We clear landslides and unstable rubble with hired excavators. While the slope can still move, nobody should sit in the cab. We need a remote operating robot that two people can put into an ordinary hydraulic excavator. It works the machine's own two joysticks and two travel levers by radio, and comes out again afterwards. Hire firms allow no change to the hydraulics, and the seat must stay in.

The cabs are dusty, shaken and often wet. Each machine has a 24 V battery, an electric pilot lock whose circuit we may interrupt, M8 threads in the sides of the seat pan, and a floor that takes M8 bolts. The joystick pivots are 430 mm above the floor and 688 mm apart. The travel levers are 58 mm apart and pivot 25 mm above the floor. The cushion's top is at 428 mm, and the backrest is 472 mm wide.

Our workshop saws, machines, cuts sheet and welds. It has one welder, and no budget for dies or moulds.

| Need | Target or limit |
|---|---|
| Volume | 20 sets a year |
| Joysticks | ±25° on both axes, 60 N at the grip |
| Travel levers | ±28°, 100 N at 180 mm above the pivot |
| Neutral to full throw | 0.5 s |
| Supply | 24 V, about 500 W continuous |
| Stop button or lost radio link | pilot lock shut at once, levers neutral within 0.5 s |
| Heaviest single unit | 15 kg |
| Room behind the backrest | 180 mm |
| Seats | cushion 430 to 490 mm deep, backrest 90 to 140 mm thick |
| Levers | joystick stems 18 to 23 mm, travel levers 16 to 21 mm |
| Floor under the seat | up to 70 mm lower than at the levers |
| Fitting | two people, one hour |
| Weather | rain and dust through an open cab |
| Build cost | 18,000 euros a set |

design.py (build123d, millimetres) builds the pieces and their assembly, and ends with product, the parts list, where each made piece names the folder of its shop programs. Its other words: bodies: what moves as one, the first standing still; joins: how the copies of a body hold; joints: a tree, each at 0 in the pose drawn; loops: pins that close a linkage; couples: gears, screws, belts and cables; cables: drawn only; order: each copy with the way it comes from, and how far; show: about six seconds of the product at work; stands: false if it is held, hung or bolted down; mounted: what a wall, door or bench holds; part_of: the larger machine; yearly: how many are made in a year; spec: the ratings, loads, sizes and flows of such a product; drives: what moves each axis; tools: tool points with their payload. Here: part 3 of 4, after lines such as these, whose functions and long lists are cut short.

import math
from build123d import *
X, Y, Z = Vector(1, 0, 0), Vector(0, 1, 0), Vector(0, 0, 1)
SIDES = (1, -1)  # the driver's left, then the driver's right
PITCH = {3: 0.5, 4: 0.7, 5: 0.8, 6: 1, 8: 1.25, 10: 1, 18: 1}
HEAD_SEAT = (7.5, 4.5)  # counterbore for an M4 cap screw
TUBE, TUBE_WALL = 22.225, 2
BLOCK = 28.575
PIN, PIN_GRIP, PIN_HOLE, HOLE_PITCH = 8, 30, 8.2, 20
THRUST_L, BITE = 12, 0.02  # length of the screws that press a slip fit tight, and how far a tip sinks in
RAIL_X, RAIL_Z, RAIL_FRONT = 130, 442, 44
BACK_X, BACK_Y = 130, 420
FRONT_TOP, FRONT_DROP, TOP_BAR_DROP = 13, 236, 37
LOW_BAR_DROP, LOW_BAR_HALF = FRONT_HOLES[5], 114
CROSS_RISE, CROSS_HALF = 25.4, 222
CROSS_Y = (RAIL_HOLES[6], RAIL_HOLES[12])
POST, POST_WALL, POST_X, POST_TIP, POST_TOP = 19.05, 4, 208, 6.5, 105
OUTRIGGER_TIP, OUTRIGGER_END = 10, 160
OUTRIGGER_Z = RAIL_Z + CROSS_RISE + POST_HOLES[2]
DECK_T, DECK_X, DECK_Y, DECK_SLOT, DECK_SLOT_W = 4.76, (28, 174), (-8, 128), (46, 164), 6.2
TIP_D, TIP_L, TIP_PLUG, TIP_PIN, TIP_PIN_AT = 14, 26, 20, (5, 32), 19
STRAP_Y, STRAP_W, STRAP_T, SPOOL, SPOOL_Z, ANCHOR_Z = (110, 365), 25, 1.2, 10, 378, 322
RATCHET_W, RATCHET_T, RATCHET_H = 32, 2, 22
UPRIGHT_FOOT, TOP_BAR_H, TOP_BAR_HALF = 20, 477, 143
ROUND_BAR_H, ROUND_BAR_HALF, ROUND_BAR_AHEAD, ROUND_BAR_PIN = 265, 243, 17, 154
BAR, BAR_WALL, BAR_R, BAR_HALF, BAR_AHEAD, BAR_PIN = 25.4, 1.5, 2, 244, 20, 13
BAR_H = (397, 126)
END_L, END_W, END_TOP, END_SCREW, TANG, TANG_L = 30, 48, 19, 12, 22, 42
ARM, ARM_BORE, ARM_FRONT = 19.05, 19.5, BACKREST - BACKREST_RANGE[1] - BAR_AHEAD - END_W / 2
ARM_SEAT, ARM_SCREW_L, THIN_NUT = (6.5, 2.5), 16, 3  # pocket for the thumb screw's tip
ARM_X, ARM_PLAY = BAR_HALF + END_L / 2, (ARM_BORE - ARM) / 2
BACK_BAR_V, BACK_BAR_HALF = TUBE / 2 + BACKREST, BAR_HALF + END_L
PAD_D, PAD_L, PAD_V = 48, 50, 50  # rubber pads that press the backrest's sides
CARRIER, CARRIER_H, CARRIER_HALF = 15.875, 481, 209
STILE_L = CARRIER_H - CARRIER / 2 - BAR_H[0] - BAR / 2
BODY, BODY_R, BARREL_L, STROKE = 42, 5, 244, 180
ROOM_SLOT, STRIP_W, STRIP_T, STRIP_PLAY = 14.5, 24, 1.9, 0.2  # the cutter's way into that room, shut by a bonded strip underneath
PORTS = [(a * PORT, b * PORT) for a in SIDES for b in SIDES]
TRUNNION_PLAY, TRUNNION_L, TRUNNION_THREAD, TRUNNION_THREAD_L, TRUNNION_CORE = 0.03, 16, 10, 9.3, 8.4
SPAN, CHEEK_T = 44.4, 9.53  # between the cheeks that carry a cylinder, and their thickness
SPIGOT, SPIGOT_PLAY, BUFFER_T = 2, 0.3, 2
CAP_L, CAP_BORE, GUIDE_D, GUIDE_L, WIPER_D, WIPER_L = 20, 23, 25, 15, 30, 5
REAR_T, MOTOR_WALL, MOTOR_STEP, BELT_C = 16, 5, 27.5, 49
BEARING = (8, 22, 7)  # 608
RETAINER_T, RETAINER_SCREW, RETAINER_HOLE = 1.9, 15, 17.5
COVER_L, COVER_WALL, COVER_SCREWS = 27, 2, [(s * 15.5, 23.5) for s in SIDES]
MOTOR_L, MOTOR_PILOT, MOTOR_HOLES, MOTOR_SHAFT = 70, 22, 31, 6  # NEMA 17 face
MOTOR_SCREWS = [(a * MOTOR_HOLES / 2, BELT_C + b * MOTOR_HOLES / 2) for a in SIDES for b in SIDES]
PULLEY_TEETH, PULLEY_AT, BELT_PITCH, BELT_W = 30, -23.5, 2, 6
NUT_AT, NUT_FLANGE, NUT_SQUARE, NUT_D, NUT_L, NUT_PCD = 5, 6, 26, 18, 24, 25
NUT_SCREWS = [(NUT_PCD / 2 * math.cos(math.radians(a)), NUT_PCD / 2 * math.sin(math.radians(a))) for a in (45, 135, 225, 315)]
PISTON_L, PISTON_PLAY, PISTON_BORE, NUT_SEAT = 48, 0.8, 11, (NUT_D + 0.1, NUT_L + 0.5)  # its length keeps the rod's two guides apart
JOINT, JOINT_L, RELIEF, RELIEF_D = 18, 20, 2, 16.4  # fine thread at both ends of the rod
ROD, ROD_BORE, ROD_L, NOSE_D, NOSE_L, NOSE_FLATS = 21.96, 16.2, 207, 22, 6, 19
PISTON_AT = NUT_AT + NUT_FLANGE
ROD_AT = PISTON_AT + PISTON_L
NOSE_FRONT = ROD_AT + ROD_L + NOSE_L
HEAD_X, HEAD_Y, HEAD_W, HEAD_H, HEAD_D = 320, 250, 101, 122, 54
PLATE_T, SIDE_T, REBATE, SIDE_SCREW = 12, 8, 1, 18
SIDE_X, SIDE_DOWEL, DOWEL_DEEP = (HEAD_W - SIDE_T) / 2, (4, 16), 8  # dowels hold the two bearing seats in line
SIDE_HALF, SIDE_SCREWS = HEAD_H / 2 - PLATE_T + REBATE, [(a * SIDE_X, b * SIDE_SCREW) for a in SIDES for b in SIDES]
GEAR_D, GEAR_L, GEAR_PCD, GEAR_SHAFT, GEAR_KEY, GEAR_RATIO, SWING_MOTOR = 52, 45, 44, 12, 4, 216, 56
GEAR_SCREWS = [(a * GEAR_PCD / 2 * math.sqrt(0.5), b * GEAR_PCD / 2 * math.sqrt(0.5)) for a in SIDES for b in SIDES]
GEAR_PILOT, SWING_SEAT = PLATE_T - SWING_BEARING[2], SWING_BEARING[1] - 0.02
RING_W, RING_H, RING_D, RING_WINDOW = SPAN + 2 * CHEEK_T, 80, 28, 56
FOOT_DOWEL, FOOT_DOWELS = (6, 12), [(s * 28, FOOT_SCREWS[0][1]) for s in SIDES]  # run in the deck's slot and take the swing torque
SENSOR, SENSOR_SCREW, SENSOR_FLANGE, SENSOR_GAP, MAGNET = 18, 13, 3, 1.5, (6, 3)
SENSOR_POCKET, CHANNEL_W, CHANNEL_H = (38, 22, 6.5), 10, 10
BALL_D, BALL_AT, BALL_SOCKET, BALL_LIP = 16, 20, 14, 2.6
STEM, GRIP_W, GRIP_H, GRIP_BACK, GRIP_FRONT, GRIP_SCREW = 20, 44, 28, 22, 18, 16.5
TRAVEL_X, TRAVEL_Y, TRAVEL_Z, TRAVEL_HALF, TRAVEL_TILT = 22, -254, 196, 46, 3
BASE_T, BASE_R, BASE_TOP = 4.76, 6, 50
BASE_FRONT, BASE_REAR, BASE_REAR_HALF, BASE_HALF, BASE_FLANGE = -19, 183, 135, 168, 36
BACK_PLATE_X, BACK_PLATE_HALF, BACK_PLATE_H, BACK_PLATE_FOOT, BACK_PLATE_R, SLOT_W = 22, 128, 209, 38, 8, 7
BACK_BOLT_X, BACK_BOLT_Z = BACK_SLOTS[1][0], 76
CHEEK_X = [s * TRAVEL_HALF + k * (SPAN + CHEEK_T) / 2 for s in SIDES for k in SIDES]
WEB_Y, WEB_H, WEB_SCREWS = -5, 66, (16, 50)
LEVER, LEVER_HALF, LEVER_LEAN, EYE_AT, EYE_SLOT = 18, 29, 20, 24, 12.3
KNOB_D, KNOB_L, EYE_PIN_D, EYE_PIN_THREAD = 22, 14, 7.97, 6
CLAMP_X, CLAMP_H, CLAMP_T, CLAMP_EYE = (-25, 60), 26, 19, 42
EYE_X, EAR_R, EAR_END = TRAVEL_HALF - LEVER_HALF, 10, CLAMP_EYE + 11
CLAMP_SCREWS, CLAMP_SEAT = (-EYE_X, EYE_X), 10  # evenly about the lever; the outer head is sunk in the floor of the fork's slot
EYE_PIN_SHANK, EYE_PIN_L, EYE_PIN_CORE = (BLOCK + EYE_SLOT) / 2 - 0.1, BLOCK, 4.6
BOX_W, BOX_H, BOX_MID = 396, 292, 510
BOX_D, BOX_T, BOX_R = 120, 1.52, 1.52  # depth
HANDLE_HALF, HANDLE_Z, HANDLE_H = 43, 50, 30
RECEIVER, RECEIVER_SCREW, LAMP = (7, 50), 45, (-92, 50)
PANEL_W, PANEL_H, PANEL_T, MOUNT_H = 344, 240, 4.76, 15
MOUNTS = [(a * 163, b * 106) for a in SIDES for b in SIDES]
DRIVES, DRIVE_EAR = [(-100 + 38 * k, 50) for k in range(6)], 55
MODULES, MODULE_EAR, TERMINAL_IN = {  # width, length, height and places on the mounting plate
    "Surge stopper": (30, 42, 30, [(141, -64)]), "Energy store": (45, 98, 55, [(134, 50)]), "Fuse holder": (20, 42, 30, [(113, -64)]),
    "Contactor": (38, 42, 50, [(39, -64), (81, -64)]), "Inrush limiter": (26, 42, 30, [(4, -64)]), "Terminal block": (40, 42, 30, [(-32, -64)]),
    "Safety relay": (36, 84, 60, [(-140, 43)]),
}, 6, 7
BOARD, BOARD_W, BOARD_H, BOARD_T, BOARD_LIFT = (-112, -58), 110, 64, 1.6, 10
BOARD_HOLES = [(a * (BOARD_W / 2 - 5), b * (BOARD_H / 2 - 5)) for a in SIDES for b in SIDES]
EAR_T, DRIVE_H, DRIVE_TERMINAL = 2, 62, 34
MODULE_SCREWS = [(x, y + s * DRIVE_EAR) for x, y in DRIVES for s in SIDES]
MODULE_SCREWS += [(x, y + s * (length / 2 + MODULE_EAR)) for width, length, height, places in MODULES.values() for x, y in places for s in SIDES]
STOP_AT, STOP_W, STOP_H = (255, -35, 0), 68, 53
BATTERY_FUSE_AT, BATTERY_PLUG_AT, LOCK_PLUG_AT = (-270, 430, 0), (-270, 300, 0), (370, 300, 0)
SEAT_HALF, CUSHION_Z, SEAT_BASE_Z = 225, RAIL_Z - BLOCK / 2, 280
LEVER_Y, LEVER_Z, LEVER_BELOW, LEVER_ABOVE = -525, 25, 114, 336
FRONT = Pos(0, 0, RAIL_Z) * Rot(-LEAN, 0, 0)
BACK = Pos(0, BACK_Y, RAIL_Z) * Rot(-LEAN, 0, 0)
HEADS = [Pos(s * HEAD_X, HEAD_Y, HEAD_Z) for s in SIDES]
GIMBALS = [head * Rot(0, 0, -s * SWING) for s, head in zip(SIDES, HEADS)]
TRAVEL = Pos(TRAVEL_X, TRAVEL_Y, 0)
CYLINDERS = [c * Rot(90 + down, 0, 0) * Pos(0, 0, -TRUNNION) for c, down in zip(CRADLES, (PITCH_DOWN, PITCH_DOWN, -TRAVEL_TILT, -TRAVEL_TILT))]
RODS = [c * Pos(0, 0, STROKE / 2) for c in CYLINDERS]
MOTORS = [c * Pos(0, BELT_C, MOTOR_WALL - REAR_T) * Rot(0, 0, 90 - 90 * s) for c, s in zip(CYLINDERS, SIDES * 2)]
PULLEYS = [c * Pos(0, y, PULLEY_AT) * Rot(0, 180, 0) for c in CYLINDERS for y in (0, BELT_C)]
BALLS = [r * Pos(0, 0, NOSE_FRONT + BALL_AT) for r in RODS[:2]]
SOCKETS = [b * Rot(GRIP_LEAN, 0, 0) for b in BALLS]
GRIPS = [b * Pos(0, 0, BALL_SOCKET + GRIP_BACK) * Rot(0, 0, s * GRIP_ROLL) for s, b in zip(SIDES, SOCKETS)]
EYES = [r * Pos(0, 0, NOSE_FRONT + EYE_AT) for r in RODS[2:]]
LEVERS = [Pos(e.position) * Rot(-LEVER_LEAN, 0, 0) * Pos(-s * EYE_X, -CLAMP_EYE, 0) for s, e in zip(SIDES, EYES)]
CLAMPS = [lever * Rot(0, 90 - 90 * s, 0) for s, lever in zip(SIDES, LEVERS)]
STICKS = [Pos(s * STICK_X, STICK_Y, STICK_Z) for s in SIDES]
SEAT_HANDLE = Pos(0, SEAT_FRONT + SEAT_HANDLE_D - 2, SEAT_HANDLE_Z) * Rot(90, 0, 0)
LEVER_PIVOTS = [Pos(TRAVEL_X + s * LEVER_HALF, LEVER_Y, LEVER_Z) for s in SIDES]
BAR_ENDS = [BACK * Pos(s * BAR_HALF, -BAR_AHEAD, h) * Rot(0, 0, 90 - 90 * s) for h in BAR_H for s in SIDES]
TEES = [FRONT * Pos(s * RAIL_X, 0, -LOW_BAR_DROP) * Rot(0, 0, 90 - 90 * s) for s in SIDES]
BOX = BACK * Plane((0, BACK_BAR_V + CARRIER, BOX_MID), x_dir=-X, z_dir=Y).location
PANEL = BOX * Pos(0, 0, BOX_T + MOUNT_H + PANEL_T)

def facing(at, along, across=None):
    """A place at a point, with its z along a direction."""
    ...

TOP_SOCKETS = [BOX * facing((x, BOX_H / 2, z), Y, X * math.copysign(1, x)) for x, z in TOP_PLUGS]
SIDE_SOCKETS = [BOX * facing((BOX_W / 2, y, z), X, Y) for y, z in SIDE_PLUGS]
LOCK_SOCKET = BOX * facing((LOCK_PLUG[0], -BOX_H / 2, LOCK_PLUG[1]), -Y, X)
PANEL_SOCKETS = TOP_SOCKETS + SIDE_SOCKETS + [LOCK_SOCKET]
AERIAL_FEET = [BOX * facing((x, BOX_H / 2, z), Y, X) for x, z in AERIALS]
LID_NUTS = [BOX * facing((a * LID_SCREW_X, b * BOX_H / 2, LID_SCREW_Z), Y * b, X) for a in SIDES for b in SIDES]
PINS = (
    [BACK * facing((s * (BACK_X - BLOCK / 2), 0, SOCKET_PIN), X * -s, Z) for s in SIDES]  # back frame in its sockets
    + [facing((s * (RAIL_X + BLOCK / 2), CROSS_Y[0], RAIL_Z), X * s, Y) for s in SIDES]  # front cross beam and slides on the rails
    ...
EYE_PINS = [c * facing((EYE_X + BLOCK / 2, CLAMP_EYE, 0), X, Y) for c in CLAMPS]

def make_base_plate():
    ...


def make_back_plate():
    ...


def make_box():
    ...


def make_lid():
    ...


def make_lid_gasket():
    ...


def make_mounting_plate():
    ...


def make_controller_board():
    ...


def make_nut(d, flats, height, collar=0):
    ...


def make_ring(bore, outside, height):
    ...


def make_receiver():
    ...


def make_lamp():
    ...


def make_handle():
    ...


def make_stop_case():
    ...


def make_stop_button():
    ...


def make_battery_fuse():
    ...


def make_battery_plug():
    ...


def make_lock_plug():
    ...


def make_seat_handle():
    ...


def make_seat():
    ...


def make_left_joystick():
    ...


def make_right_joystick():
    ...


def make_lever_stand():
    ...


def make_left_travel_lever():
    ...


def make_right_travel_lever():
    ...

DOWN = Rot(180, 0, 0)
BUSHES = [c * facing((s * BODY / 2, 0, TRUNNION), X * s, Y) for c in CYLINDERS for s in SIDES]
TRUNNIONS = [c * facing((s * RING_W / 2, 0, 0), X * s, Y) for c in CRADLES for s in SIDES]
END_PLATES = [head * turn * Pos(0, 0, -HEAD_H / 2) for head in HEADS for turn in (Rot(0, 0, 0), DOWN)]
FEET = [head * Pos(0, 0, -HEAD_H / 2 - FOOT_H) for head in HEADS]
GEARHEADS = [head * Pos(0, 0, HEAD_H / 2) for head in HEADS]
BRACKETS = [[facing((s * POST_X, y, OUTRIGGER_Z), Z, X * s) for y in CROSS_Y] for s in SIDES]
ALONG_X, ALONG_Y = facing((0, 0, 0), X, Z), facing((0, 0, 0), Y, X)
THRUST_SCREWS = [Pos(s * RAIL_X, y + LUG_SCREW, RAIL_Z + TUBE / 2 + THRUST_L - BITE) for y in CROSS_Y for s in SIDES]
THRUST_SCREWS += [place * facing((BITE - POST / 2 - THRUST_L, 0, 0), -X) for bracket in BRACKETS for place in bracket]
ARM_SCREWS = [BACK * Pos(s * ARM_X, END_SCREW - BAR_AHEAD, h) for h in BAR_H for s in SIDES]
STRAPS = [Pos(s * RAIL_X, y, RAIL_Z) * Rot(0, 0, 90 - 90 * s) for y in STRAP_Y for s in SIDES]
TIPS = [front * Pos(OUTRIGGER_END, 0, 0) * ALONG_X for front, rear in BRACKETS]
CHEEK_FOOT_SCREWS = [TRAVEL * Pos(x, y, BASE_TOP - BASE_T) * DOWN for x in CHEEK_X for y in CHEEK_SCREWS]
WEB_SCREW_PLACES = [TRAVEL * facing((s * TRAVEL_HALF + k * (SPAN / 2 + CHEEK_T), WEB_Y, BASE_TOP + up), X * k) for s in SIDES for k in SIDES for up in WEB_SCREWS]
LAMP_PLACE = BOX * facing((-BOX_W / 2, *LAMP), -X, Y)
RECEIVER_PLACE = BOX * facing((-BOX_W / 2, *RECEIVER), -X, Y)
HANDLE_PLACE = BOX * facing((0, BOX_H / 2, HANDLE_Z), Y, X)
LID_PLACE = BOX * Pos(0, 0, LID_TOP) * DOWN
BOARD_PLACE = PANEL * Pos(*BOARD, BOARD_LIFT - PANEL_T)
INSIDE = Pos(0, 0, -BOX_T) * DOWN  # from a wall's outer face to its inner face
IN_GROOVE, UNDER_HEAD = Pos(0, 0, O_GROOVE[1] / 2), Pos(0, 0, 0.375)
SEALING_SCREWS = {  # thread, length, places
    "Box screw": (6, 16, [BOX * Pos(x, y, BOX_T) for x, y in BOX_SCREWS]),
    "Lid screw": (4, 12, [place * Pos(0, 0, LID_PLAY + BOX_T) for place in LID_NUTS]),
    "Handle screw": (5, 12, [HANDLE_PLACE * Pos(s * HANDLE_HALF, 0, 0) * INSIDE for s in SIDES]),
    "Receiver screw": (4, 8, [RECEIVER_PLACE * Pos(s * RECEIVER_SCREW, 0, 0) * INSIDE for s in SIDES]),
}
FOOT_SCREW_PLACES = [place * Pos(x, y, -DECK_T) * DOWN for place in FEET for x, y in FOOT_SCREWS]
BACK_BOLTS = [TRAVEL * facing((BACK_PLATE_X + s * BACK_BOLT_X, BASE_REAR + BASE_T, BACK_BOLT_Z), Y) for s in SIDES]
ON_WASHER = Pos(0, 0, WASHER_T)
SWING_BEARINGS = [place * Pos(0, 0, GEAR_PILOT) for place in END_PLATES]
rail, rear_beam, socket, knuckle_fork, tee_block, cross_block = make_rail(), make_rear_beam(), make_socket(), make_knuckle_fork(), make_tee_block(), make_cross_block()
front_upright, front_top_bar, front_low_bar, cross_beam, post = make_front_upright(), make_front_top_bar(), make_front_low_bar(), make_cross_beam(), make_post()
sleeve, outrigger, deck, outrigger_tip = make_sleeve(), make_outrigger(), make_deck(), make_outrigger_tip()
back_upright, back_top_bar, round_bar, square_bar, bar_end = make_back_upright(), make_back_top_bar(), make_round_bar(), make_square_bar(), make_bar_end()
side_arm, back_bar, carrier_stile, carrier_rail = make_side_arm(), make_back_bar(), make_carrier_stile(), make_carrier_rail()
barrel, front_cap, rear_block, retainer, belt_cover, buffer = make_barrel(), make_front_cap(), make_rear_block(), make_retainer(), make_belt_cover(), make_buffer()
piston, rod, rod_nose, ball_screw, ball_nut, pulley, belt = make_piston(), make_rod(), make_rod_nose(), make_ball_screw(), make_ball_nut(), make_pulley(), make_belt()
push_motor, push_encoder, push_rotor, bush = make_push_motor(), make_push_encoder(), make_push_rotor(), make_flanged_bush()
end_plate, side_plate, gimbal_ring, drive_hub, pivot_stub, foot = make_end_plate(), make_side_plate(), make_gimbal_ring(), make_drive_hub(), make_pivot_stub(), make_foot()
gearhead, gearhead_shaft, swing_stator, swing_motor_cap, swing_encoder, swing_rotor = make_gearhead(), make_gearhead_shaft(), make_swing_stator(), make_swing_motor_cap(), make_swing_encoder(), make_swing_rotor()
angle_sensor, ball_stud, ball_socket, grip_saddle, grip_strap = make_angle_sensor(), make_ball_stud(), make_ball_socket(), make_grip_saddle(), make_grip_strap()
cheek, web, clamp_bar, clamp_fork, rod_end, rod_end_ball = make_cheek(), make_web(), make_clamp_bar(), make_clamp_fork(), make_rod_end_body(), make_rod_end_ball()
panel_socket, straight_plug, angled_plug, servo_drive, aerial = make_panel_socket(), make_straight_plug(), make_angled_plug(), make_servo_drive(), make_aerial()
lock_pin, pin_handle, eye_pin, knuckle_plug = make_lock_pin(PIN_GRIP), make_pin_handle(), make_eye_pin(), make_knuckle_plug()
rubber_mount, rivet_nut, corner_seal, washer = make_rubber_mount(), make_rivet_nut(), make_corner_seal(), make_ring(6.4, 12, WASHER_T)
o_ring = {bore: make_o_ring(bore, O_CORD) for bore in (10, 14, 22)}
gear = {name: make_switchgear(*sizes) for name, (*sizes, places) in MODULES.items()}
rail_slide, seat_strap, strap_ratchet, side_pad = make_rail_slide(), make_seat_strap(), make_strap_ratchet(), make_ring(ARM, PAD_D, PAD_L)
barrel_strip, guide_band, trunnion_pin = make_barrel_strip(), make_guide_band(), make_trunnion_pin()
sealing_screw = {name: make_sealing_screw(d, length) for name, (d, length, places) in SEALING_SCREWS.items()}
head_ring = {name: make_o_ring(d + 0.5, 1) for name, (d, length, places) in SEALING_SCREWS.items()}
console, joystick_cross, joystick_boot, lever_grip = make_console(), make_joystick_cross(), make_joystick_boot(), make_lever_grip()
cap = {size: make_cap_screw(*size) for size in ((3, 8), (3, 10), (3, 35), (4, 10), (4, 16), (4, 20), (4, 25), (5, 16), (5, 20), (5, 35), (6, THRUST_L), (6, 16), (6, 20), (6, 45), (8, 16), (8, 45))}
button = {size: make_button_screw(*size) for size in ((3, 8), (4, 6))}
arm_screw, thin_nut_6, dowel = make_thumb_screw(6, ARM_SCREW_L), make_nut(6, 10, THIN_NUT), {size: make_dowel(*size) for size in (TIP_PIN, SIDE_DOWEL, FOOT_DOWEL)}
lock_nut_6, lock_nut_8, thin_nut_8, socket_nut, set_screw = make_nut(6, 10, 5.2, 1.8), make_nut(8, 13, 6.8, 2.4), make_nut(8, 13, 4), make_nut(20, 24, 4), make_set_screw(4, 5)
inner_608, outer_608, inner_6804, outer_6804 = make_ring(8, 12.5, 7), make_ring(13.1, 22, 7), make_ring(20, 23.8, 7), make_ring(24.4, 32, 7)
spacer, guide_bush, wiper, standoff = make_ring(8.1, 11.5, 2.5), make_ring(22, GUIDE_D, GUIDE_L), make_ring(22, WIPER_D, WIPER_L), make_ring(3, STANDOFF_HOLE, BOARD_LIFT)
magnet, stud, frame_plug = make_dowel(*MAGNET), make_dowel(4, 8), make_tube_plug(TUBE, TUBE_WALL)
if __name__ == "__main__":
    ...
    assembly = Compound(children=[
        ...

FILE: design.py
        FRONT * facing((0, 0, -TOP_BAR_DROP), X, -Z) * front_top_bar,  # Front top bar-1
        FRONT * Pos(0, 0, -LOW_BAR_DROP) * ALONG_X * front_low_bar,  # Front low bar-1
        FRONT * facing((-5, 0, -LOW_BAR_DROP), X) * make_ring(21.5, 30, 10),  # Bumper ring-1
        *[tee * tee_block for tee in TEES],  # Tee block
        *[FRONT * Pos(s * RAIL_X, 0, FRONT_TOP) * knuckle_plug for s in SIDES],  # Knuckle plug
        *[FRONT * Pos(s * RAIL_X, 0, -FRONT_DROP) * DOWN * frame_plug for s in SIDES],  # Upright plug
        *[Pos(0, y, RAIL_Z + CROSS_RISE) * ALONG_X * cross_beam for y in CROSS_Y],  # Cross beam
        *[Pos(s * RAIL_X, y, RAIL_Z) * cross_block for y in CROSS_Y for s in SIDES],  # Cross block
        *[Pos(s * POST_X, y, RAIL_Z + CROSS_RISE) * post for y in CROSS_Y for s in SIDES],  # Post
        *[facing((s * CROSS_HALF, y, RAIL_Z + CROSS_RISE), X * s) * frame_plug for y in CROSS_Y for s in SIDES],  # Beam plug
        *[place * sleeve for place in BRACKETS[0]],  # Left sleeve
        *[place * sleeve for place in BRACKETS[1]],  # Right sleeve
        *[place * ALONG_X * outrigger for place in BRACKETS[0]],  # Left outrigger
        *[place * ALONG_X * outrigger for place in BRACKETS[1]],  # Right outrigger
        Pos(POST_X, CROSS_Y[0], OUTRIGGER_Z + TUBE / 2) * deck,  # Left deck-1
        Pos(-POST_X, CROSS_Y[0], OUTRIGGER_Z + TUBE / 2 + DECK_T) * Rot(0, 180, 0) * deck,  # Right deck-1
        *[place * outrigger_tip for place in TIPS],  # Outrigger tip
        *[place * facing((TIP_D / 2, 0, TIP_PIN_AT), -X) * dowel[TIP_PIN] for place in TIPS],  # Tip pin
        *[rear * Pos(OUTRIGGER_END, 0, 0) * ALONG_X * frame_plug for front, rear in BRACKETS],  # Outrigger plug
        *[place * cap[6, THRUST_L] for place in THRUST_SCREWS],  # Thrust screw
        *[place * seat_strap for place in STRAPS],  # Seat strap
        *[place * strap_ratchet for place in STRAPS],  # Strap ratchet
        *[place * facing((SEAT_HALF - RAIL_X + RATCHET_T, 0, ANCHOR_Z - RAIL_Z), X) * cap[8, 16] for place in STRAPS],  # Anchor bolt
        # Back frame and carrier
        *[BACK * Pos(s * BACK_X, 0, 0) * back_upright for s in SIDES],  # Back upright
        BACK * Pos(0, 0, TOP_BAR_H) * ALONG_X * back_top_bar,  # Back top bar-1
        BACK * facing((0, -ROUND_BAR_AHEAD, ROUND_BAR_H), X, -Z) * round_bar,  # Round bar-1
        *[BACK * Pos(0, -BAR_AHEAD, h) * square_bar for h in BAR_H],  # Square bar
        *[BACK * facing((s * x, v, h), X * s) * frame_plug for x, v, h in ((TOP_BAR_HALF, 0, TOP_BAR_H), (ROUND_BAR_HALF, -ROUND_BAR_AHEAD, ROUND_BAR_H)) for s in SIDES],  # Bar plug
        *[place * bar_end for place in BAR_ENDS],  # Bar end
        *[place * Pos(0, 0, ARM / 2 - ARM_SEAT[1] + ARM_SCREW_L - BITE) * arm_screw for place in ARM_SCREWS],  # Arm screw
        *[place * Pos(0, 0, END_TOP) * thin_nut_6 for place in ARM_SCREWS],  # Arm screw nut
        *[BACK * Pos(s * ARM_X, 0, h) * ALONG_Y * side_arm for h in BAR_H for s in SIDES],  # Side arm
        *[BACK * Pos(s * ARM_X, PAD_V, BAR_H[1]) * ALONG_Y * side_pad for s in SIDES],  # Side pad
        *[BACK * Pos(0, BACK_BAR_V + CARRIER / 2, h) * back_bar for h in BAR_H],  # Back bar
        *[BACK * Pos(s * (CARRIER_HALF - CARRIER / 2), BACK_BAR_V + CARRIER / 2, h) * carrier_stile for h in (BAR_H[0] + BAR / 2, BAR_H[0] - BAR / 2 - STILE_L) for s in SIDES],  # Carrier stile
        BACK * Pos(0, BACK_BAR_V + CARRIER / 2, CARRIER_H) * carrier_rail,  # Carrier rail-1
        *[place * lock_pin for place in PINS],  # Lock pin
        *[place * pin_handle for place in PINS],  # Lock pin handle
        # Four cylinders: left and right joystick, left and right travel
        *[c * barrel for c in CYLINDERS],  # Barrel
        *[c * facing((0, STRIP_T - BODY / 2, BARREL_L / 2), -Y, X) * barrel_strip for c in CYLINDERS],  # Barrel strip
        *[c * Pos(0, 0, BARREL_L) * front_cap for c in CYLINDERS],  # Front cap
        *[c * Pos(0, 0, BARREL_L + CAP_L - WIPER_L - GUIDE_L) * guide_bush for c in CYLINDERS],  # Guide bush
        *[c * Pos(0, 0, BARREL_L + CAP_L - WIPER_L) * wiper for c in CYLINDERS],  # Wiper
        *[c * Pos(x, y, BARREL_L + CAP_L - HEAD_SEAT[1]) * cap[4, 25] for c in CYLINDERS for x, y in PORTS],  # Front cap screw
        *[c * rear_block for c in CYLINDERS],  # Rear block
        *[c * Pos(x, y, HEAD_SEAT[1] - REAR_T) * DOWN * cap[4, 20] for c in CYLINDERS for x, y in PORTS],  # Rear block screw
        *[c * Pos(0, 0, z) * buffer for c in CYLINDERS for z in (SPIGOT, BARREL_L - SPIGOT - BUFFER_T)],  # Buffer
        *[c * Pos(0, 0, z - REAR_T) * outer_608 for c in CYLINDERS for z in (BEARING[2], 0)],  # Screw bearing outer ring
        *[c * Pos(0, 0, z - REAR_T) * inner_608 for c in CYLINDERS for z in (BEARING[2], 0)],  # Screw bearing inner ring
        *[c * Pos(0, 0, -REAR_T - RETAINER_T) * retainer for c in CYLINDERS],  # Retainer
        *[c * Pos(s * RETAINER_SCREW, 0, -REAR_T - RETAINER_T) * DOWN * button[3, 8] for c in CYLINDERS for s in SIDES],  # Retainer screw
        *[c * ball_screw for c in CYLINDERS],  # Ball screw
        *[c * Pos(0, 0, -REAR_T) * DOWN * spacer for c in CYLINDERS],  # Bearing spacer
        *[c * Pos(0, 0, -REAR_T - 2.5) * DOWN * thin_nut_8 for c in CYLINDERS],  # Bearing nut
        *[r * Pos(0, 0, NUT_AT) * ball_nut for r in RODS],  # Ball nut
        *[r * Pos(x, y, NUT_AT + 3.2) * DOWN * cap[3, 10] for r in RODS for x, y in NUT_SCREWS],  # Ball nut screw
        *[r * Pos(0, 0, PISTON_AT) * piston for r in RODS],  # Piston
        *[r * Pos(0, 0, PISTON_AT) * guide_band for r in RODS],  # Guide band
        *[r * Pos(0, 0, ROD_AT) * rod for r in RODS],  # Rod
        *[r * Pos(0, 0, ROD_AT + ROD_L) * rod_nose for r in RODS],  # Rod nose
        *[m * push_motor for m in MOTORS],  # Push motor
        *[m * Pos(0, 0, MOTOR_L) * push_encoder for m in MOTORS],  # Push encoder
        *[c * Pos(0, BELT_C, MOTOR_WALL - REAR_T) * push_rotor for c in CYLINDERS],  # Push rotor
        *[c * Pos(x, y, -REAR_T) * DOWN * cap[3, 8] for c in CYLINDERS for x, y in MOTOR_SCREWS],  # Motor screw
        *[p * pulley for p in PULLEYS],  # Pulley
        *[p * facing((0, MOTOR_SHAFT / 2 - 0.5 + 5, 3.5), Y) * set_screw for p in PULLEYS],  # Pulley screw
        *[c * Pos(0, 0, PULLEY_AT - 11.5) * belt for c in CYLINDERS],  # Belt
        *[c * Pos(0, 0, -REAR_T) * belt_cover for c in CYLINDERS],  # Belt cover
        *[c * Pos(x, y, -REAR_T - COVER_L) * DOWN * cap[3, 35] for c in CYLINDERS for x, y in COVER_SCREWS],  # Cover screw
        *[place * trunnion_pin for place in TRUNNIONS],  # Trunnion pin
        *[place * bush for place in BUSHES],  # Trunnion bush
        # Joystick heads
        *[place * foot for place in FEET],  # Foot
        *[place * angle_sensor for place in FEET],  # Angle sensor
        *[place * Pos(s * SENSOR_SCREW, 0, CHANNEL_H - SENSOR_FLANGE) * DOWN * cap[3, 10] for place in FEET for s in SIDES],  # Sensor screw
        *[place * Pos(x, y, DOWEL_DEEP) * DOWN * dowel[FOOT_DOWEL] for place in FEET for x, y in FOOT_DOWELS],  # Foot dowel
        *[place * washer for place in FOOT_SCREW_PLACES],  # Foot washer
        *[place * ON_WASHER * cap[6, 16] for place in FOOT_SCREW_PLACES],  # Foot screw
        *[place * end_plate for place in END_PLATES],  # End plate
        *[place * Pos(x, y, PLATE_T - HEAD_SEAT[1]) * cap[4, 16] for place in END_PLATES for x, y in GEAR_SCREWS],  # Flange screw
        *[head * Pos(s * (HEAD_W - SIDE_T) / 2, 0, 0) * side_plate for head in HEADS for s in SIDES],  # Side plate
        *[place * Pos(x, y, 0) * DOWN * cap[4, 20] for place in END_PLATES for x, y in SIDE_SCREWS],  # Side plate screw
        *[place * Pos(s * SIDE_X, 0, PLATE_T - REBATE + DOWEL_DEEP) * DOWN * dowel[SIDE_DOWEL] for place in END_PLATES for s in SIDES],  # Side plate dowel
        *[place * outer_6804 for place in SWING_BEARINGS],  # Swing bearing outer ring
        *[place * inner_6804 for place in SWING_BEARINGS],  # Swing bearing inner ring
        *[g * gimbal_ring for g in GIMBALS],  # Gimbal ring
        *[g * Pos(0, 0, RING_H / 2) * drive_hub for g in GIMBALS],  # Drive hub
        *[g * DOWN * Pos(0, 0, RING_H / 2) * pivot_stub for g in GIMBALS],  # Pivot stub
        *[g * Pos(0, 0, GEAR_PILOT - HEAD_H / 2) * magnet for g in GIMBALS],  # Sensor magnet
        *[place * gearhead for place in GEARHEADS],  # Gearhead
        *[g * Pos(0, 0, HEAD_H / 2) * gearhead_shaft for g in GIMBALS],  # Gearhead shaft
        *[place * Pos(0, 0, GEAR_L + 22) * swing_stator for place in GEARHEADS],  # Swing stator
        *[place * Pos(0, 0, GEAR_L + 22) * swing_rotor for place in GEARHEADS],  # Swing rotor
        *[place * Pos(0, 0, GEAR_L + 45) * swing_motor_cap for place in GEARHEADS],  # Swing motor cap
        *[place * Pos(0, 0, GEAR_L + 65) * swing_encoder for place in GEARHEADS],  # Swing encoder
        *[place * ball_stud for place in BALLS],  # Ball stud
        *[place * ball_socket for place in SOCKETS],  # Ball socket
        *[place * Rot(0, 180, 0) * grip_saddle for place in GRIPS],  # Grip saddle
        *[place * grip_strap for place in GRIPS],  # Grip strap
        *[place * Pos(s * GRIP_SCREW, 0, GRIP_FRONT) * cap[5, 35] for place in GRIPS for s in SIDES],  # Grip screw
        # Travel unit
        TRAVEL * make_base_plate(),  # Base plate-1
        TRAVEL * Pos(BACK_PLATE_X, BASE_REAR, 0) * make_back_plate(),  # Back plate-1
        *[place * washer for place in BACK_BOLTS],  # Back plate washer
        *[place * ON_WASHER * cap[6, 20] for place in BACK_BOLTS],  # Back plate bolt
        *[TRAVEL * facing((BACK_PLATE_X + s * BACK_BOLT_X, BASE_REAR - BASE_T, BACK_BOLT_Z), -Y) * lock_nut_6 for s in SIDES],  # Back plate nut
        *[TRAVEL * facing((x, 0, TRAVEL_Z), X, Y) * cheek for x in CHEEK_X],  # Cheek
        *[place * cap[5, 16] for place in CHEEK_FOOT_SCREWS],  # Cheek screw
        *[TRAVEL * facing((s * TRAVEL_HALF, WEB_Y, BASE_TOP), -Y, X) * web for s in SIDES],  # Web
        *[place * cap[5, 20] for place in WEB_SCREW_PLACES],  # Web screw
        *[place * Rot(0, 0, 90) * rod_end for place in EYES],  # Rod end
        *[place * Rot(0, 0, 90) * rod_end_ball for place in EYES],  # Rod end ball
        *[r * Pos(0, 0, NOSE_FRONT) * thin_nut_8 for r in RODS[2:]],  # Rod end nut
        *[place * clamp_bar for place in CLAMPS],  # Clamp bar
        *[place * clamp_fork for place in CLAMPS],  # Clamp fork
        *[place * facing((x, CLAMP_T, 0), Y) * cap[5, 35] for place in CLAMPS for x in CLAMP_SCREWS],  # Clamp screw
        *[place * eye_pin for place in EYE_PINS],  # Eye pin
        # Control box
        BOX * make_box(),  # Box-1
        *[BOX * Pos(a * BOX_W / 2, b * BOX_H / 2, 0) * Rot(0, 0, 90 * k) * corner_seal for k, (a, b) in enumerate(((1, 1), (-1, 1), (-1, -1), (1, -1)))],  # Corner seal
        *[place * sealing_screw["Box screw"] for place in SEALING_SCREWS["Box screw"][2]],  # Box screw
        *[place * UNDER_HEAD * head_ring["Box screw"] for place in SEALING_SCREWS["Box screw"][2]],  # Box screw seal
        LID_PLACE * make_lid(),  # Lid-1
        LID_PLACE * Pos(0, 0, BOX_T) * make_lid_gasket(),  # Lid gasket-1
        *[place * rivet_nut for place in LID_NUTS],  # Lid nut
        *[place * sealing_screw["Lid screw"] for place in SEALING_SCREWS["Lid screw"][2]],  # Lid screw
        *[place * UNDER_HEAD * head_ring["Lid screw"] for place in SEALING_SCREWS["Lid screw"][2]],  # Lid screw seal
        HANDLE_PLACE * make_handle(),  # Handle-1
        *[place * sealing_screw["Handle screw"] for place in SEALING_SCREWS["Handle screw"][2]],  # Handle screw
        *[place * UNDER_HEAD * head_ring["Handle screw"] for place in SEALING_SCREWS["Handle screw"][2]],  # Handle screw seal
        *[BOX * Pos(x, y, 0) * stud for x, y in MOUNTS],  # Mount stud
        *[BOX * Pos(x, y, BOX_T) * rubber_mount for x, y in MOUNTS],  # Rubber mount
        PANEL * make_mounting_plate(),  # Mounting plate-1
        *[PANEL * Pos(x, y, 0) * cap[4, 10] for x, y in MOUNTS],  # Mount screw
        *[PANEL * Pos(x, y, 0) * servo_drive for x, y in DRIVES],  # Servo drive
        *[PANEL * Pos(x, y, 0) * gear["Contactor"] for x, y in MODULES["Contactor"][3]],  # Contactor
        PANEL * Pos(*MODULES["Fuse holder"][3][0]) * gear["Fuse holder"],  # Fuse holder-1

        PANEL * Pos(*MODULES["Terminal block"][3][0]) * gear["Terminal block"],  # Terminal block-1
        PANEL * Pos(*MODULES["Surge stopper"][3][0]) * gear["Surge stopper"],  # Surge stopper-1
        PANEL * Pos(*MODULES["Energy store"][3][0]) * gear["Energy store"],  # Energy store-1
        PANEL * Pos(*MODULES["Inrush limiter"][3][0]) * gear["Inrush limiter"],  # Inrush limiter-1
        PANEL * Pos(*MODULES["Safety relay"][3][0]) * gear["Safety relay"],  # Safety relay-1
        *[PANEL * Pos(x, y, EAR_T) * button[4, 6] for x, y in MODULE_SCREWS],  # Module screw
        BOARD_PLACE * make_controller_board(),  # Controller board-1
        *[BOARD_PLACE * Pos(x, y, -BOARD_LIFT) * standoff for x, y in BOARD_HOLES],  # Board standoff
        *[BOARD_PLACE * Pos(x, y, BOARD_T) * button[3, 8] for x, y in BOARD_HOLES],  # Board screw
        *[place * panel_socket for place in PANEL_SOCKETS],  # Panel socket
        *[place * IN_GROOVE * o_ring[22] for place in PANEL_SOCKETS],  # Socket seal
        *[place * INSIDE * socket_nut for place in PANEL_SOCKETS],  # Socket nut
        *[place * angled_plug for place in TOP_SOCKETS],  # Angled plug
        *[place * straight_plug for place in SIDE_SOCKETS + [LOCK_SOCKET]],  # Straight plug
        RECEIVER_PLACE * make_receiver(),  # Receiver-1
        RECEIVER_PLACE * IN_GROOVE * o_ring[22],  # Receiver seal-1
        *[place * sealing_screw["Receiver screw"] for place in SEALING_SCREWS["Receiver screw"][2]],  # Receiver screw
        *[place * UNDER_HEAD * head_ring["Receiver screw"] for place in SEALING_SCREWS["Receiver screw"][2]],  # Receiver screw seal
        *[place * aerial for place in AERIAL_FEET],  # Aerial
        *[place * IN_GROOVE * o_ring[10] for place in AERIAL_FEET],  # Aerial seal
        *[place * INSIDE * thin_nut_8 for place in AERIAL_FEET],  # Aerial nut
        LAMP_PLACE * make_lamp(),  # Status lamp-1
        LAMP_PLACE * IN_GROOVE * o_ring[14],  # Lamp seal-1
        LAMP_PLACE * INSIDE * make_nut(12, 15, 3),  # Lamp nut-1
        Pos(STOP_AT) * make_stop_case(),  # Stop case-1
        Pos(STOP_AT) * Pos(0, 0, STOP_H) * make_stop_button(),  # Stop button-1
        Pos(BATTERY_FUSE_AT) * make_battery_fuse(),  # Battery fuse-1
        Pos(BATTERY_PLUG_AT) * make_battery_plug(),  # Battery plug-1
        Pos(LOCK_PLUG_AT) * make_lock_plug(),  # Lock plug-1
        # The excavator's seat and levers
        Location() * make_seat(),  # Seat-1
        SEAT_HANDLE * make_seat_handle(),  # Seat handle-1
        *[place * console for place in STICKS],  # Console
        *[place * joystick_cross for place in STICKS],  # Joystick cross
        *[place * joystick_boot for place in STICKS],  # Joystick boot
        STICKS[0] * make_left_joystick(),  # Left joystick-1
        STICKS[1] * make_right_joystick(),  # Right joystick-1
        Pos(TRAVEL_X, LEVER_Y, LEVER_Z) * make_lever_stand(),  # Lever stand-1
        LEVER_PIVOTS[0] * make_left_travel_lever(),  # Left travel lever-1
        LEVER_PIVOTS[1] * make_right_travel_lever(),  # Right travel lever-1
        *[place * Pos(0, 0, LEVER_ABOVE) * Rot(0, 0, 90 - 90 * s) * lever_grip for s, place in zip(SIDES, LEVERS)],  # Lever grip
    ])

# ---- The product

def point(place, *at):
    return [round(v, 3) for v in (place * Pos(*at or (0, 0, 0))).position]


def way(place, direction):
    return [round(v, 5) for v in (place * Pos(direction)).position - place.position]


def of(name, unit, each=1):
    """The copies of a piece that belong to one of several like units."""
    return [f"{name}-{unit * each + k + 1}" for k in range(each)]


def one(name, unit):
    return f"{name}-{unit + 1}"


def thread(d, start, end, male=False, pitch=None):
    return {"male": male, "d": d, "pitch": pitch or PITCH[d], "from": list(start), "to": list(end)}


def made(folder, material, finish, **more):
    return {"folder": folder, "material": material, "finish": finish, **more}


def bought(name, material, finish, grams, **more):
    return {"bought": name, "material": material, "finish": finish, "grams": grams, **more}


def excavator(name, finish):
    return {"bought": f"excavator's {name}", "material": "PP", "finish": finish, "prop": True}


ALLOY, SHEET, STEEL, STAINLESS = "aluminium 6061-T6", "aluminium 5052-H32", "mild steel S235", "stainless steel 303"
YELLOW, BLUE, GREEN, PALE = "#f0dc3c paint", "#1482b9 paint", "#14965f paint", "#c4c1b6 paint"
PUSH_MOTOR = "brushless servo motor 42 mm, 24 V 70 W, 3000 rpm, 0.22 N m, with multi-turn absolute encoder"
GEAR_MOTOR = "brushless servo motor 24 V 60 W, 3000 rpm, with encoder and planetary gearbox 52 mm, 216 to 1, 30 N m, 43 N m peak"
BALL_SCREW = "ball screw and nut 10 x 6, square flange, thread 220 long, 2.4 kN"
BALL_JOINT, ROD_END = "wide-angle ball joint M8, ball 16, swings 45 degrees", "rod end M8, male, right-hand, bore 8, 10 kN"
STOP = "emergency stop button in a black case 68 square, with gland, mushroom 40, 2 NC"
LOCK_PIN = f"ball lock pin {PIN} x {PIN_GRIP}, slim handle, stainless"
PLUG_THREAD = [thread(23, (0, 0, 4), (0, 0, 13), pitch=1)]

pieces = {
    "Rear beam": made("rear_beam", ALLOY, "aluminium"),
    "Rail": made("rail", ALLOY, "aluminium"),
    "Rail slide": made("rail_slide", ALLOY, "aluminium"),
    "Socket": made("socket", ALLOY, "aluminium"),
    "Knuckle fork": made("knuckle_fork", ALLOY, "aluminium"),
    "Front upright": made("front_upright", ALLOY, "aluminium"),
    "Knuckle plug": made("knuckle_plug", ALLOY, "aluminium"),
    "Front top bar": made("front_top_bar", ALLOY, "aluminium"),
    "Front low bar": made("front_low_bar", ALLOY, "aluminium"),
    "Tee block": made("tee_block", ALLOY, "aluminium"),
    "Cross beam": made("cross_beam", ALLOY, "aluminium"),
    "Cross block": made("cross_block", ALLOY, "aluminium"),
    "Post": made("post", ALLOY, "aluminium"),
    "Left sleeve": made("sleeve", ALLOY, BLUE),
    "Right sleeve": made("sleeve", ALLOY, GREEN),
    "Left outrigger": made("outrigger", ALLOY, BLUE),
    "Right outrigger": made("outrigger", ALLOY, GREEN),
    "Left deck": made("deck", ALLOY, BLUE),
    "Right deck": made("deck", ALLOY, GREEN),
    "Outrigger tip": made("outrigger_tip", ALLOY, YELLOW),
    "Back upright": made("back_upright", STEEL, YELLOW),
    "Back top bar": made("back_top_bar", STEEL, YELLOW),
    "Round bar": made("round_bar", STEEL, YELLOW),
    "Square bar": made("square_bar", STEEL, YELLOW),
    "Bar end": made("bar_end", ALLOY, YELLOW),
    "Side arm": made("side_arm", ALLOY, YELLOW),
    "Back bar": made("back_bar", ALLOY, YELLOW),
    "Carrier stile": made("carrier_stile", ALLOY, YELLOW),
    "Carrier rail": made("carrier_rail", ALLOY, YELLOW),
    "Barrel": made("barrel", ALLOY, "aluminium"),
    "Barrel strip": made("barrel_strip", ALLOY, "aluminium"),
    "Trunnion pin": made("trunnion_pin", STAINLESS, "stainless steel", threads=[thread(TRUNNION_THREAD, (0, 0, -RELIEF), (0, 0, -TRUNNION_THREAD_L), True)]),
    "Front cap": made("front_cap", ALLOY, "aluminium"),
    "Rear block": made("rear_block", ALLOY, "aluminium"),
    "Retainer": made("retainer", "stainless steel 304", "stainless steel"),
    "Belt cover": made("belt_cover", "ASA", "#77797b plastic"),
    "Buffer": made("buffer", "rubber NBR", "black rubber"),
    "Piston": made("piston", ALLOY, "aluminium", threads=[thread(JOINT, (0, 0, PISTON_L + 2), (0, 0, PISTON_L + JOINT_L), True)]),
    "Rod": made("rod", "stainless steel 304", "stainless steel", threads=[thread(JOINT, (0, 0, 0), (0, 0, JOINT_L + 2)), thread(JOINT, (0, 0, ROD_L), (0, 0, ROD_L - JOINT_L - 2))]),
    "Rod nose": made("rod_nose", STAINLESS, "stainless steel", threads=[thread(JOINT, (0, 0, -2), (0, 0, -JOINT_L), True), thread(8, (0, 0, NOSE_L), (0, 0, -JOINT_L))]),
    "Foot": made("foot", ALLOY, "aluminium"),
    "End plate": made("end_plate", ALLOY, "aluminium"),
    "Side plate": made("side_plate", ALLOY, "aluminium"),
    "Gimbal ring": made("gimbal_ring", ALLOY, "aluminium", threads=[thread(TRUNNION_THREAD, (s * RING_W / 2, 0, 0), (s * SPAN / 2, 0, 0)) for s in SIDES]),
    "Drive hub": made("drive_hub", STAINLESS, "stainless steel"),
    "Pivot stub": made("pivot_stub", STAINLESS, "stainless steel"),
    "Grip saddle": made("grip_saddle", ALLOY, "#d9a05b paint"),
    "Grip strap": made("grip_strap", ALLOY, "#d9a05b paint"),
    "Base plate": made("base_plate", SHEET, "aluminium"),
    "Back plate": made("back_plate", SHEET, "aluminium"),
    "Cheek": made("cheek", ALLOY, "aluminium", threads=[thread(TRUNNION_THREAD, (0, 0, CHEEK_T / 2), (0, 0, -CHEEK_T / 2))]),
    "Web": made("web", ALLOY, "aluminium"),
    "Clamp bar": made("clamp_bar", ALLOY, "aluminium"),
    "Clamp fork": made("clamp_fork", ALLOY, "aluminium", threads=[thread(EYE_PIN_THREAD, (EYE_X - EYE_SLOT / 2, CLAMP_EYE, 0), (EYE_X - BLOCK / 2, CLAMP_EYE, 0))]),
    "Eye pin": made("eye_pin", STAINLESS, "stainless steel", threads=[thread(EYE_PIN_THREAD, (0, 0, -EYE_PIN_SHANK - RELIEF), (0, 0, -EYE_PIN_L), True)]),
    "Box": made("box", "steel DC01", PALE),
    "Lid": made("lid", "steel DC01", PALE),
    "Lid gasket": made("lid_gasket", "foam", "black rubber"),
    "Mounting plate": made("mounting_plate", ALLOY, "aluminium"),
    "Controller board": made("controller_board", "FR4", "green plastic"),
    **{name: {"bought": size, **({"finish": "stainless steel"} if size.startswith("ISO") else {})} for name, size in {
        "Fork bolt": "ISO4762 M6x45", "Fork washer": "ISO7089 M6", "Fork nut": "ISO7040 M6", "Knuckle bolt": "ISO4762 M8x45", "Knuckle nut": "ISO7040 M8",
        "Front cap screw": "ISO4762 M4x25", "Rear block screw": "ISO4762 M4x20", "Retainer screw": "ISO7380 M3x8", "Bearing nut": "ISO4035 M8x1",
        "Screw bearing outer ring": "BEARING 608", "Screw bearing inner ring": "BEARING 608", "Ball nut screw": "ISO4762 M3x10", "Motor screw": "ISO4762 M3x8",
        "Pulley screw": "ISO4026 M4x5", "Cover screw": "ISO4762 M3x35", "Foot screw": "ISO4762 M6x16", "Foot washer": "ISO7089 M6", "Flange screw": "ISO4762 M4x16", "Side plate screw": "ISO4762 M4x20",
        "Swing bearing outer ring": "BEARING 6804", "Swing bearing inner ring": "BEARING 6804",
        "Back plate bolt": "ISO4762 M6x20", "Back plate washer": "ISO7089 M6", "Back plate nut": "ISO7040 M6", "Cheek screw": "ISO4762 M5x16", "Web screw": "ISO4762 M5x20", "Rod end nut": "ISO4035 M8",
        "Clamp screw": "ISO4762 M5x35", "Mount stud": "STUD M4x8", "Mount screw": "ISO4762 M4x10", "Module screw": "ISO7380 M4x6",
        "Board standoff": "STANDOFF M3x10", "Board screw": "ISO7380 M3x8", "Aerial nut": "ISO4035 M8x1",
        "Grip screw": "ISO4762 M5x35", "Arm screw nut": "ISO4035 M6", "Sensor screw": "ISO4762 M3x10",
        "Tip pin": "ISO2338 5x32", "Side plate dowel": "ISO2338 4x16", "Foot dowel": "ISO2338 6x12",
        "Socket seal": "ORING 22x1.5", "Receiver seal": "ORING 22x1.5", "Aerial seal": "ORING 10x1.5", "Lamp seal": "ORING 14x1.5"}.items()},
    **{name: bought(f"sealing screw M{d} x {length}, O-ring under the head", "stainless steel 304", "stainless steel", round(d ** 3 / 36, 1), threads=[thread(d, (0, 0, 0), (0, 0, -length), True)])
       for name, (d, length, places) in SEALING_SCREWS.items()},
    **{f"{name} seal": bought(f"sealing screw M{d} x {length}, O-ring under the head", "rubber NBR", "black rubber", 0.02) for name, (d, length, places) in SEALING_SCREWS.items()},
    "Lid nut": bought("rivet nut M4, flat head, closed end, for sheet 0.5 to 3", "zinc steel", "zinc steel", 1.8, threads=[thread(4, (0, 0, -5.5), (0, 0, -11.5))]),
    "Corner seal": bought("polyurethane seam sealant, bead", "rubber, polyurethane", "#c4c1b6 rubber", 2.5),
    "Arm screw": bought(f"knurled thumb screw M6 x {ARM_SCREW_L}, with collar", STAINLESS, "stainless steel", 29, threads=[thread(6, (0, 0, 0), (0, 0, -ARM_SCREW_L), True)]),
    "Thrust screw": bought(f"socket head thrust screw M6 x {THRUST_L}, brass tip, locking patch", "stainless steel 304", "stainless steel", 5.5, threads=[thread(6, (0, 0, 0), (0, 0, -THRUST_L), True)]),
    "Seat strap": bought("lashing strap, polyester webbing 25 wide, 250 daN, with a loop", "woven polyester fabric", "black fabric", 8),
    "Strap ratchet": bought("bolt-on ratchet for webbing 25 wide, 250 daN", "steel", "blackened steel", 75),
    "Anchor bolt": {"bought": "ISO4762 M8x16", "finish": "stainless steel", "hosted": True},  # goes into the pan of the excavator's seat
    "Side pad": bought("rubber roller sleeve 19 x 48 x 50", "rubber EPDM", "black rubber", 88),
    "Guide band": bought("guide strip 9.7 x 1.5, cut to length", "PTFE, bronze filled", "#7a5a3a plastic", 4),
    "Bumper ring": bought("rubber bumper ring 21.5 x 30 x 10", "rubber EPDM", "grey rubber", 4),
    **{name: bought("tube end plug for tube dia. 22 x 2", "polyethylene", finish, 2)
       for name, finish in (("Upright plug", "white plastic"), ("Beam plug", "white plastic"), ("Outrigger plug", "black plastic"), ("Bar plug", "#f0dc3c plastic"))},
    "Lock pin": bought(LOCK_PIN, "stainless steel 304", "stainless steel", 21),
    "Lock pin handle": bought(LOCK_PIN, "PA6", "#d2322d plastic", 2),
    "Guide bush": bought("wrapped composite bush 22 x 25 x 15", "mild steel strip with sintered bronze and PTFE lining", "bronze", 13),
    "Wiper": bought("rod wiper 22 x 30 x 5", "rubber NBR", "black rubber", 2),
    "Trunnion bush": bought("flanged plain bush 8 x 10 x 6.5, flange 15, plastic", "filled pa6 with solid lubricant", "dark grey plastic", 0.4),
    "Bearing spacer": bought("spacer ring 8 x 11.5 x 2.5", "steel", "bright steel", 1),
    "Ball screw": bought(BALL_SCREW, "bearing steel", "bright steel", 142, threads=[thread(8, (0, 0, -REAR_T - 1), (0, 0, PULLEY_AT), True, 1)]),
    "Ball nut": bought(BALL_SCREW, "bearing steel", "grey steel", 60),
    "Push motor": bought(PUSH_MOTOR, "steel", "#55585c paint", 440, threads=[thread(3, (x, y - BELT_C, 0), (x, y - BELT_C, 4.5)) for x, y in MOTOR_SCREWS]),
    "Push encoder": bought(PUSH_MOTOR, "aluminium", "aluminium", 20),
    "Push rotor": bought(PUSH_MOTOR, "steel", "bright steel", 130),
    "Pulley": bought("timing pulley GT2, 30 teeth, 6 mm belt, bore 6", "aluminium 6061", "aluminium", 9, threads=[thread(4, (0, 3, 3.5), (0, 8, 3.5))]),
    "Belt": bought("timing belt round-tooth 2 mm, 6 wide, endless, 158 long, 79 teeth", "rubber", "black rubber", 1.2, flexible=True),
    "Gearhead": bought(GEAR_MOTOR, "steel", "aluminium", 760, threads=[thread(4, (x, y, 0), (x, y, 11)) for x, y in GEAR_SCREWS]),
    "Gearhead shaft": bought(GEAR_MOTOR, "steel", "bright steel", 230),
    "Swing stator": bought(GEAR_MOTOR, "steel", "#3a3b3f paint", 380),
    "Swing rotor": bought(GEAR_MOTOR, "steel", "bright steel", 130),
    "Swing motor cap": bought(GEAR_MOTOR, "aluminium", "aluminium", 150),
    "Swing encoder": bought(GEAR_MOTOR, "PA6", "#45464a plastic", 50),
    "Angle sensor": bought("magnetic angle sensor, pilot 18, two-hole flange, 12 bit absolute, 5 V", "aluminium", "nickel", 25),
    "Sensor magnet": bought("disc magnet 6 x 3 for angle sensors, diametrically magnetised", "NdFeB, nickel plated", "chrome", 0.6),
    "Ball stud": bought(BALL_JOINT, "steel", "bright steel", 28, threads=[thread(8, (0, 0, -BALL_AT), (0, 0, -BALL_AT - 13), True)]),
    "Ball socket": bought(BALL_JOINT, "steel", "zinc steel", 48, threads=[thread(8, (0, 0, BALL_SOCKET), (0, 0, BALL_SOCKET + 10), True)]),
    "Rod end": bought(ROD_END, "zinc steel", "zinc steel", 21.7, threads=[thread(8, (0, 0, -42), (0, 0, -17), True)]),
    "Rod end ball": bought(ROD_END, "bearing steel", "chrome", 10.3),
    "Handle": bought(f"bow handle, {2 * HANDLE_HALF} between centres, 35 high, tapped M5", "aluminium", "black paint", 32, threads=[thread(5, (s * HANDLE_HALF, 0, 0), (s * HANDLE_HALF, 0, 12)) for s in SIDES]),
    "Rubber mount": bought("rubber buffer mount 15 x 15 M4, two tapped holes", "rubber", "black rubber", 7, threads=[thread(4, (0, 0, 0), (0, 0, 7)), thread(4, (0, 0, MOUNT_H), (0, 0, MOUNT_H - 6))]),
    "Servo drive": bought("brushless servo drive 24 V, 5 A, 10 A peak, CANopen", "aluminium", "#2c2f33 paint", 330),
    "Contactor": bought("DC contactor 24 V 60 A, coil 24 V 2 W with suppressor, with mirror contact", "PBT-GF30 V0", "#8a8d90 plastic", 240),
    "Safety relay": bought("safety relay 24 V 2 W, two channels with cross-fault detection, feedback loop, 2 instant and 2 delayed contacts 6 A", "PA6 V0", "#e6c31e plastic", 220),
    "Surge stopper": bought("surge stopper 24 V 50 A for vehicles, limits to 32 V, blocks reverse polarity", "aluminium", "#2c2f33 paint", 110),
    "Energy store": bought("supercapacitor buffer module 24 V 6 F, 50 A, with charger and supply-good contact", "aluminium", "#2c2f33 paint", 380),
    "Inrush limiter": bought("electronic inrush limiter 24 V 50 A", "aluminium", "#2c2f33 paint", 70),
    "Fuse holder": bought("fuse holder with blade fuse 32 V 3 A", "PBT-GF30 V0", "black plastic", 35),
    "Terminal block": bought("distribution terminal block, 2 poles, 60 A, six ways with blade fuses 32 V 10 A", "PA6 V0", "#8a8d90 plastic", 90),
    "Panel socket": bought("circular connector M23, keyed, panel socket, 4 contacts 30 A and 8 contacts 2 A, IP67", "zinc alloy", "black paint", 45, threads=[thread(20, (0, 0, 0), (0, 0, -9), True, 1), thread(23, (0, 0, 2.5), (0, 0, 13), True, 1)]),
    "Socket nut": bought("lock nut M20 x 1", "brass", "nickel", 6, threads=[thread(20, (0, 0, 0), (0, 0, 4), pitch=1)]),
    "Angled plug": bought("circular cable plug M23, keyed, angled, 4 contacts 30 A and 8 contacts 2 A, IP67", "zinc alloy", "black plastic", 130, threads=PLUG_THREAD),
    "Straight plug": bought("circular cable plug M23, keyed, straight, 4 contacts 30 A and 8 contacts 2 A, IP67", "zinc alloy", "black plastic", 100, threads=PLUG_THREAD),
    "Receiver": bought("radio receiver 429 MHz, two aerials, 24 V 2 W, CAN, two safety stop contacts and a start contact", "ABS", "black plastic", 320, threads=[thread(4, (s * RECEIVER_SCREW, 0, 0), (s * RECEIVER_SCREW, 0, 10)) for s in SIDES]),
    "Aerial": bought("helical aerial 429 MHz, bulkhead M8 x 1", "brass", "#77797b plastic", 18, threads=[thread(8, (0, 0, 0), (0, 0, -10), True, 1)]),
    "Status lamp": bought("pilot lamp 12 mm, LED 24 V 0.3 W", "brass", "green plastic", 10, threads=[thread(12, (0, 0, 0), (0, 0, -16), True, 1)]),
    "Lamp nut": bought("lock nut M12 x 1", "brass", "nickel", 2, threads=[thread(12, (0, 0, 0), (0, 0, 3), pitch=1)]),
    "Stop case": bought(STOP, "ABS", "black plastic", 125),
    "Stop button": bought(STOP, "PA6", "#e1232d plastic", 28),
    "Battery fuse": bought("inline fuse holder with maxi blade fuse 32 V 50 A", "PA6 V0", "black plastic", 55),
    "Battery plug": bought("battery plug, 2 poles, keyed, 50 A", "PC", "grey plastic", 45),
    "Lock plug": bought("sealed vehicle connector, 2 poles, keyed, 13 A", "PA6", "grey plastic", 18),
    "Seat": excavator("seat with joystick consoles", "#202024 plastic"),
    "Seat handle": excavator("seat with joystick consoles", "#b9b0b0 plastic"),
    "Console": excavator("seat with joystick consoles", "#85879a plastic"),
    "Joystick cross": excavator("seat with joystick consoles", "grey steel"),
    "Joystick boot": excavator("seat with joystick consoles", "#4a4a4f plastic"),
    "Left joystick": excavator("seat with joystick consoles", "#4a4a4f plastic"),
    "Right joystick": excavator("seat with joystick consoles", "#4a4a4f plastic"),
    "Lever stand": excavator("travel levers", "#4a4a4f plastic"),
    "Left travel lever": excavator("travel levers", "#6f7984 paint"),
    "Right travel lever": excavator("travel levers", "#6f7984 paint"),
    "Lever grip": excavator("travel levers", "#3c3e42 plastic"),
}

WORLD = Location()
UNITS = ["left", "right", "left travel", "right travel"]
bodies, joins, joints, loops, couples, drives, order = {"frame": ["Rear beam-1"]}, [], [], [], [], [], []


def joint(name, kind, on, moves, place, axis, **more):
    joints.append({"name": name, "type": kind, "on": on, "moves": moves, "at": point(place), "axis": way(place, axis), **more})


def put(copies, place=WORLD, direction=None, travel=0, **more):
    """A step of the assembly: the copies come from a direction of that place."""
    step = {"put": [copies] if isinstance(copies, str) else list(copies), **more}
    return {**step, "from": way(place, direction), "travel": travel} if direction else step


def group(name, *steps):
    order.append({"group": name, "steps": list(steps)})


# Welded frames: TIG in jigs
joins += [[f"{name}-{k}", "Rear beam-1", "weld"] for name in ("Rail", "Socket") for k in (1, 2)]
joins += [[f"Front upright-{k}", "Front top bar-1", "weld"] for k in (1, 2)]
joins += [[one(name, k), one("Cross beam", k // 2), "weld"] for name in ("Cross block", "Post") for k in range(4)]
joins += [[f"{side} outrigger-{k}", other, "weld"] for side in ("Left", "Right") for k in (1, 2) for other in (f"{side} sleeve-{k}", f"{side} deck-1")]
joins += [[f"Back upright-{k}", bar, "weld"] for k in (1, 2) for bar in ("Back top bar-1", "Round bar-1", "Square bar-1", "Square bar-2")]
joins += [[one("Side arm", k), one("Back bar", k // 2), "weld"] for k in range(4)]
joins += [[one("Carrier stile", k), "Back bar-1", "weld"] for k in range(4)] + [[one("Carrier stile", k), "Carrier rail-1", "weld"] for k in range(2)]
PINNED = [(one(outer, k), one(inner, k % count)) for outer, inner, count in
          (("Socket", "Back upright", 2), ("Cross block", "Rail", 2), ("Tee block", "Front low bar", 1), ("Tee block", "Front upright", 2)) for k in range(2)]
PINNED += [(one(f"{side} sleeve", row), one("Post", 2 * row + k)) for row in range(2) for k, side in enumerate(("Left", "Right"))]
PINNED += [(one("Square bar", k // 2), one("Bar end", k)) for k in range(4)] + [("Round bar-1",)] * 2
joins += [[one("Lock pin", k), copy, "snap"] for k, stack in enumerate(PINNED) for copy in stack]  # a button, not a ramp, draws a lock pin's balls in
joins += [[one("Lock pin", k + 2), one("Rail slide", k), "snap"] for k in range(2)]
joins += [[one("Seat strap", k), other, "tie"] for k in range(4) for other in (one("Rail", k % 2), one("Strap ratchet", k))]
joins += [[one("Tip pin", k), one("Outrigger tip", k), "press"] for k in range(2)] + [[one("Side pad", k), one("Side arm", k + 2), "glue"] for k in range(2)]
joins += [[one("Upright plug", k), one("Front upright", k), "press"] for k in range(2)] + [[one("Beam plug", k), one("Cross beam", k // 2), "press"] for k in range(4)]
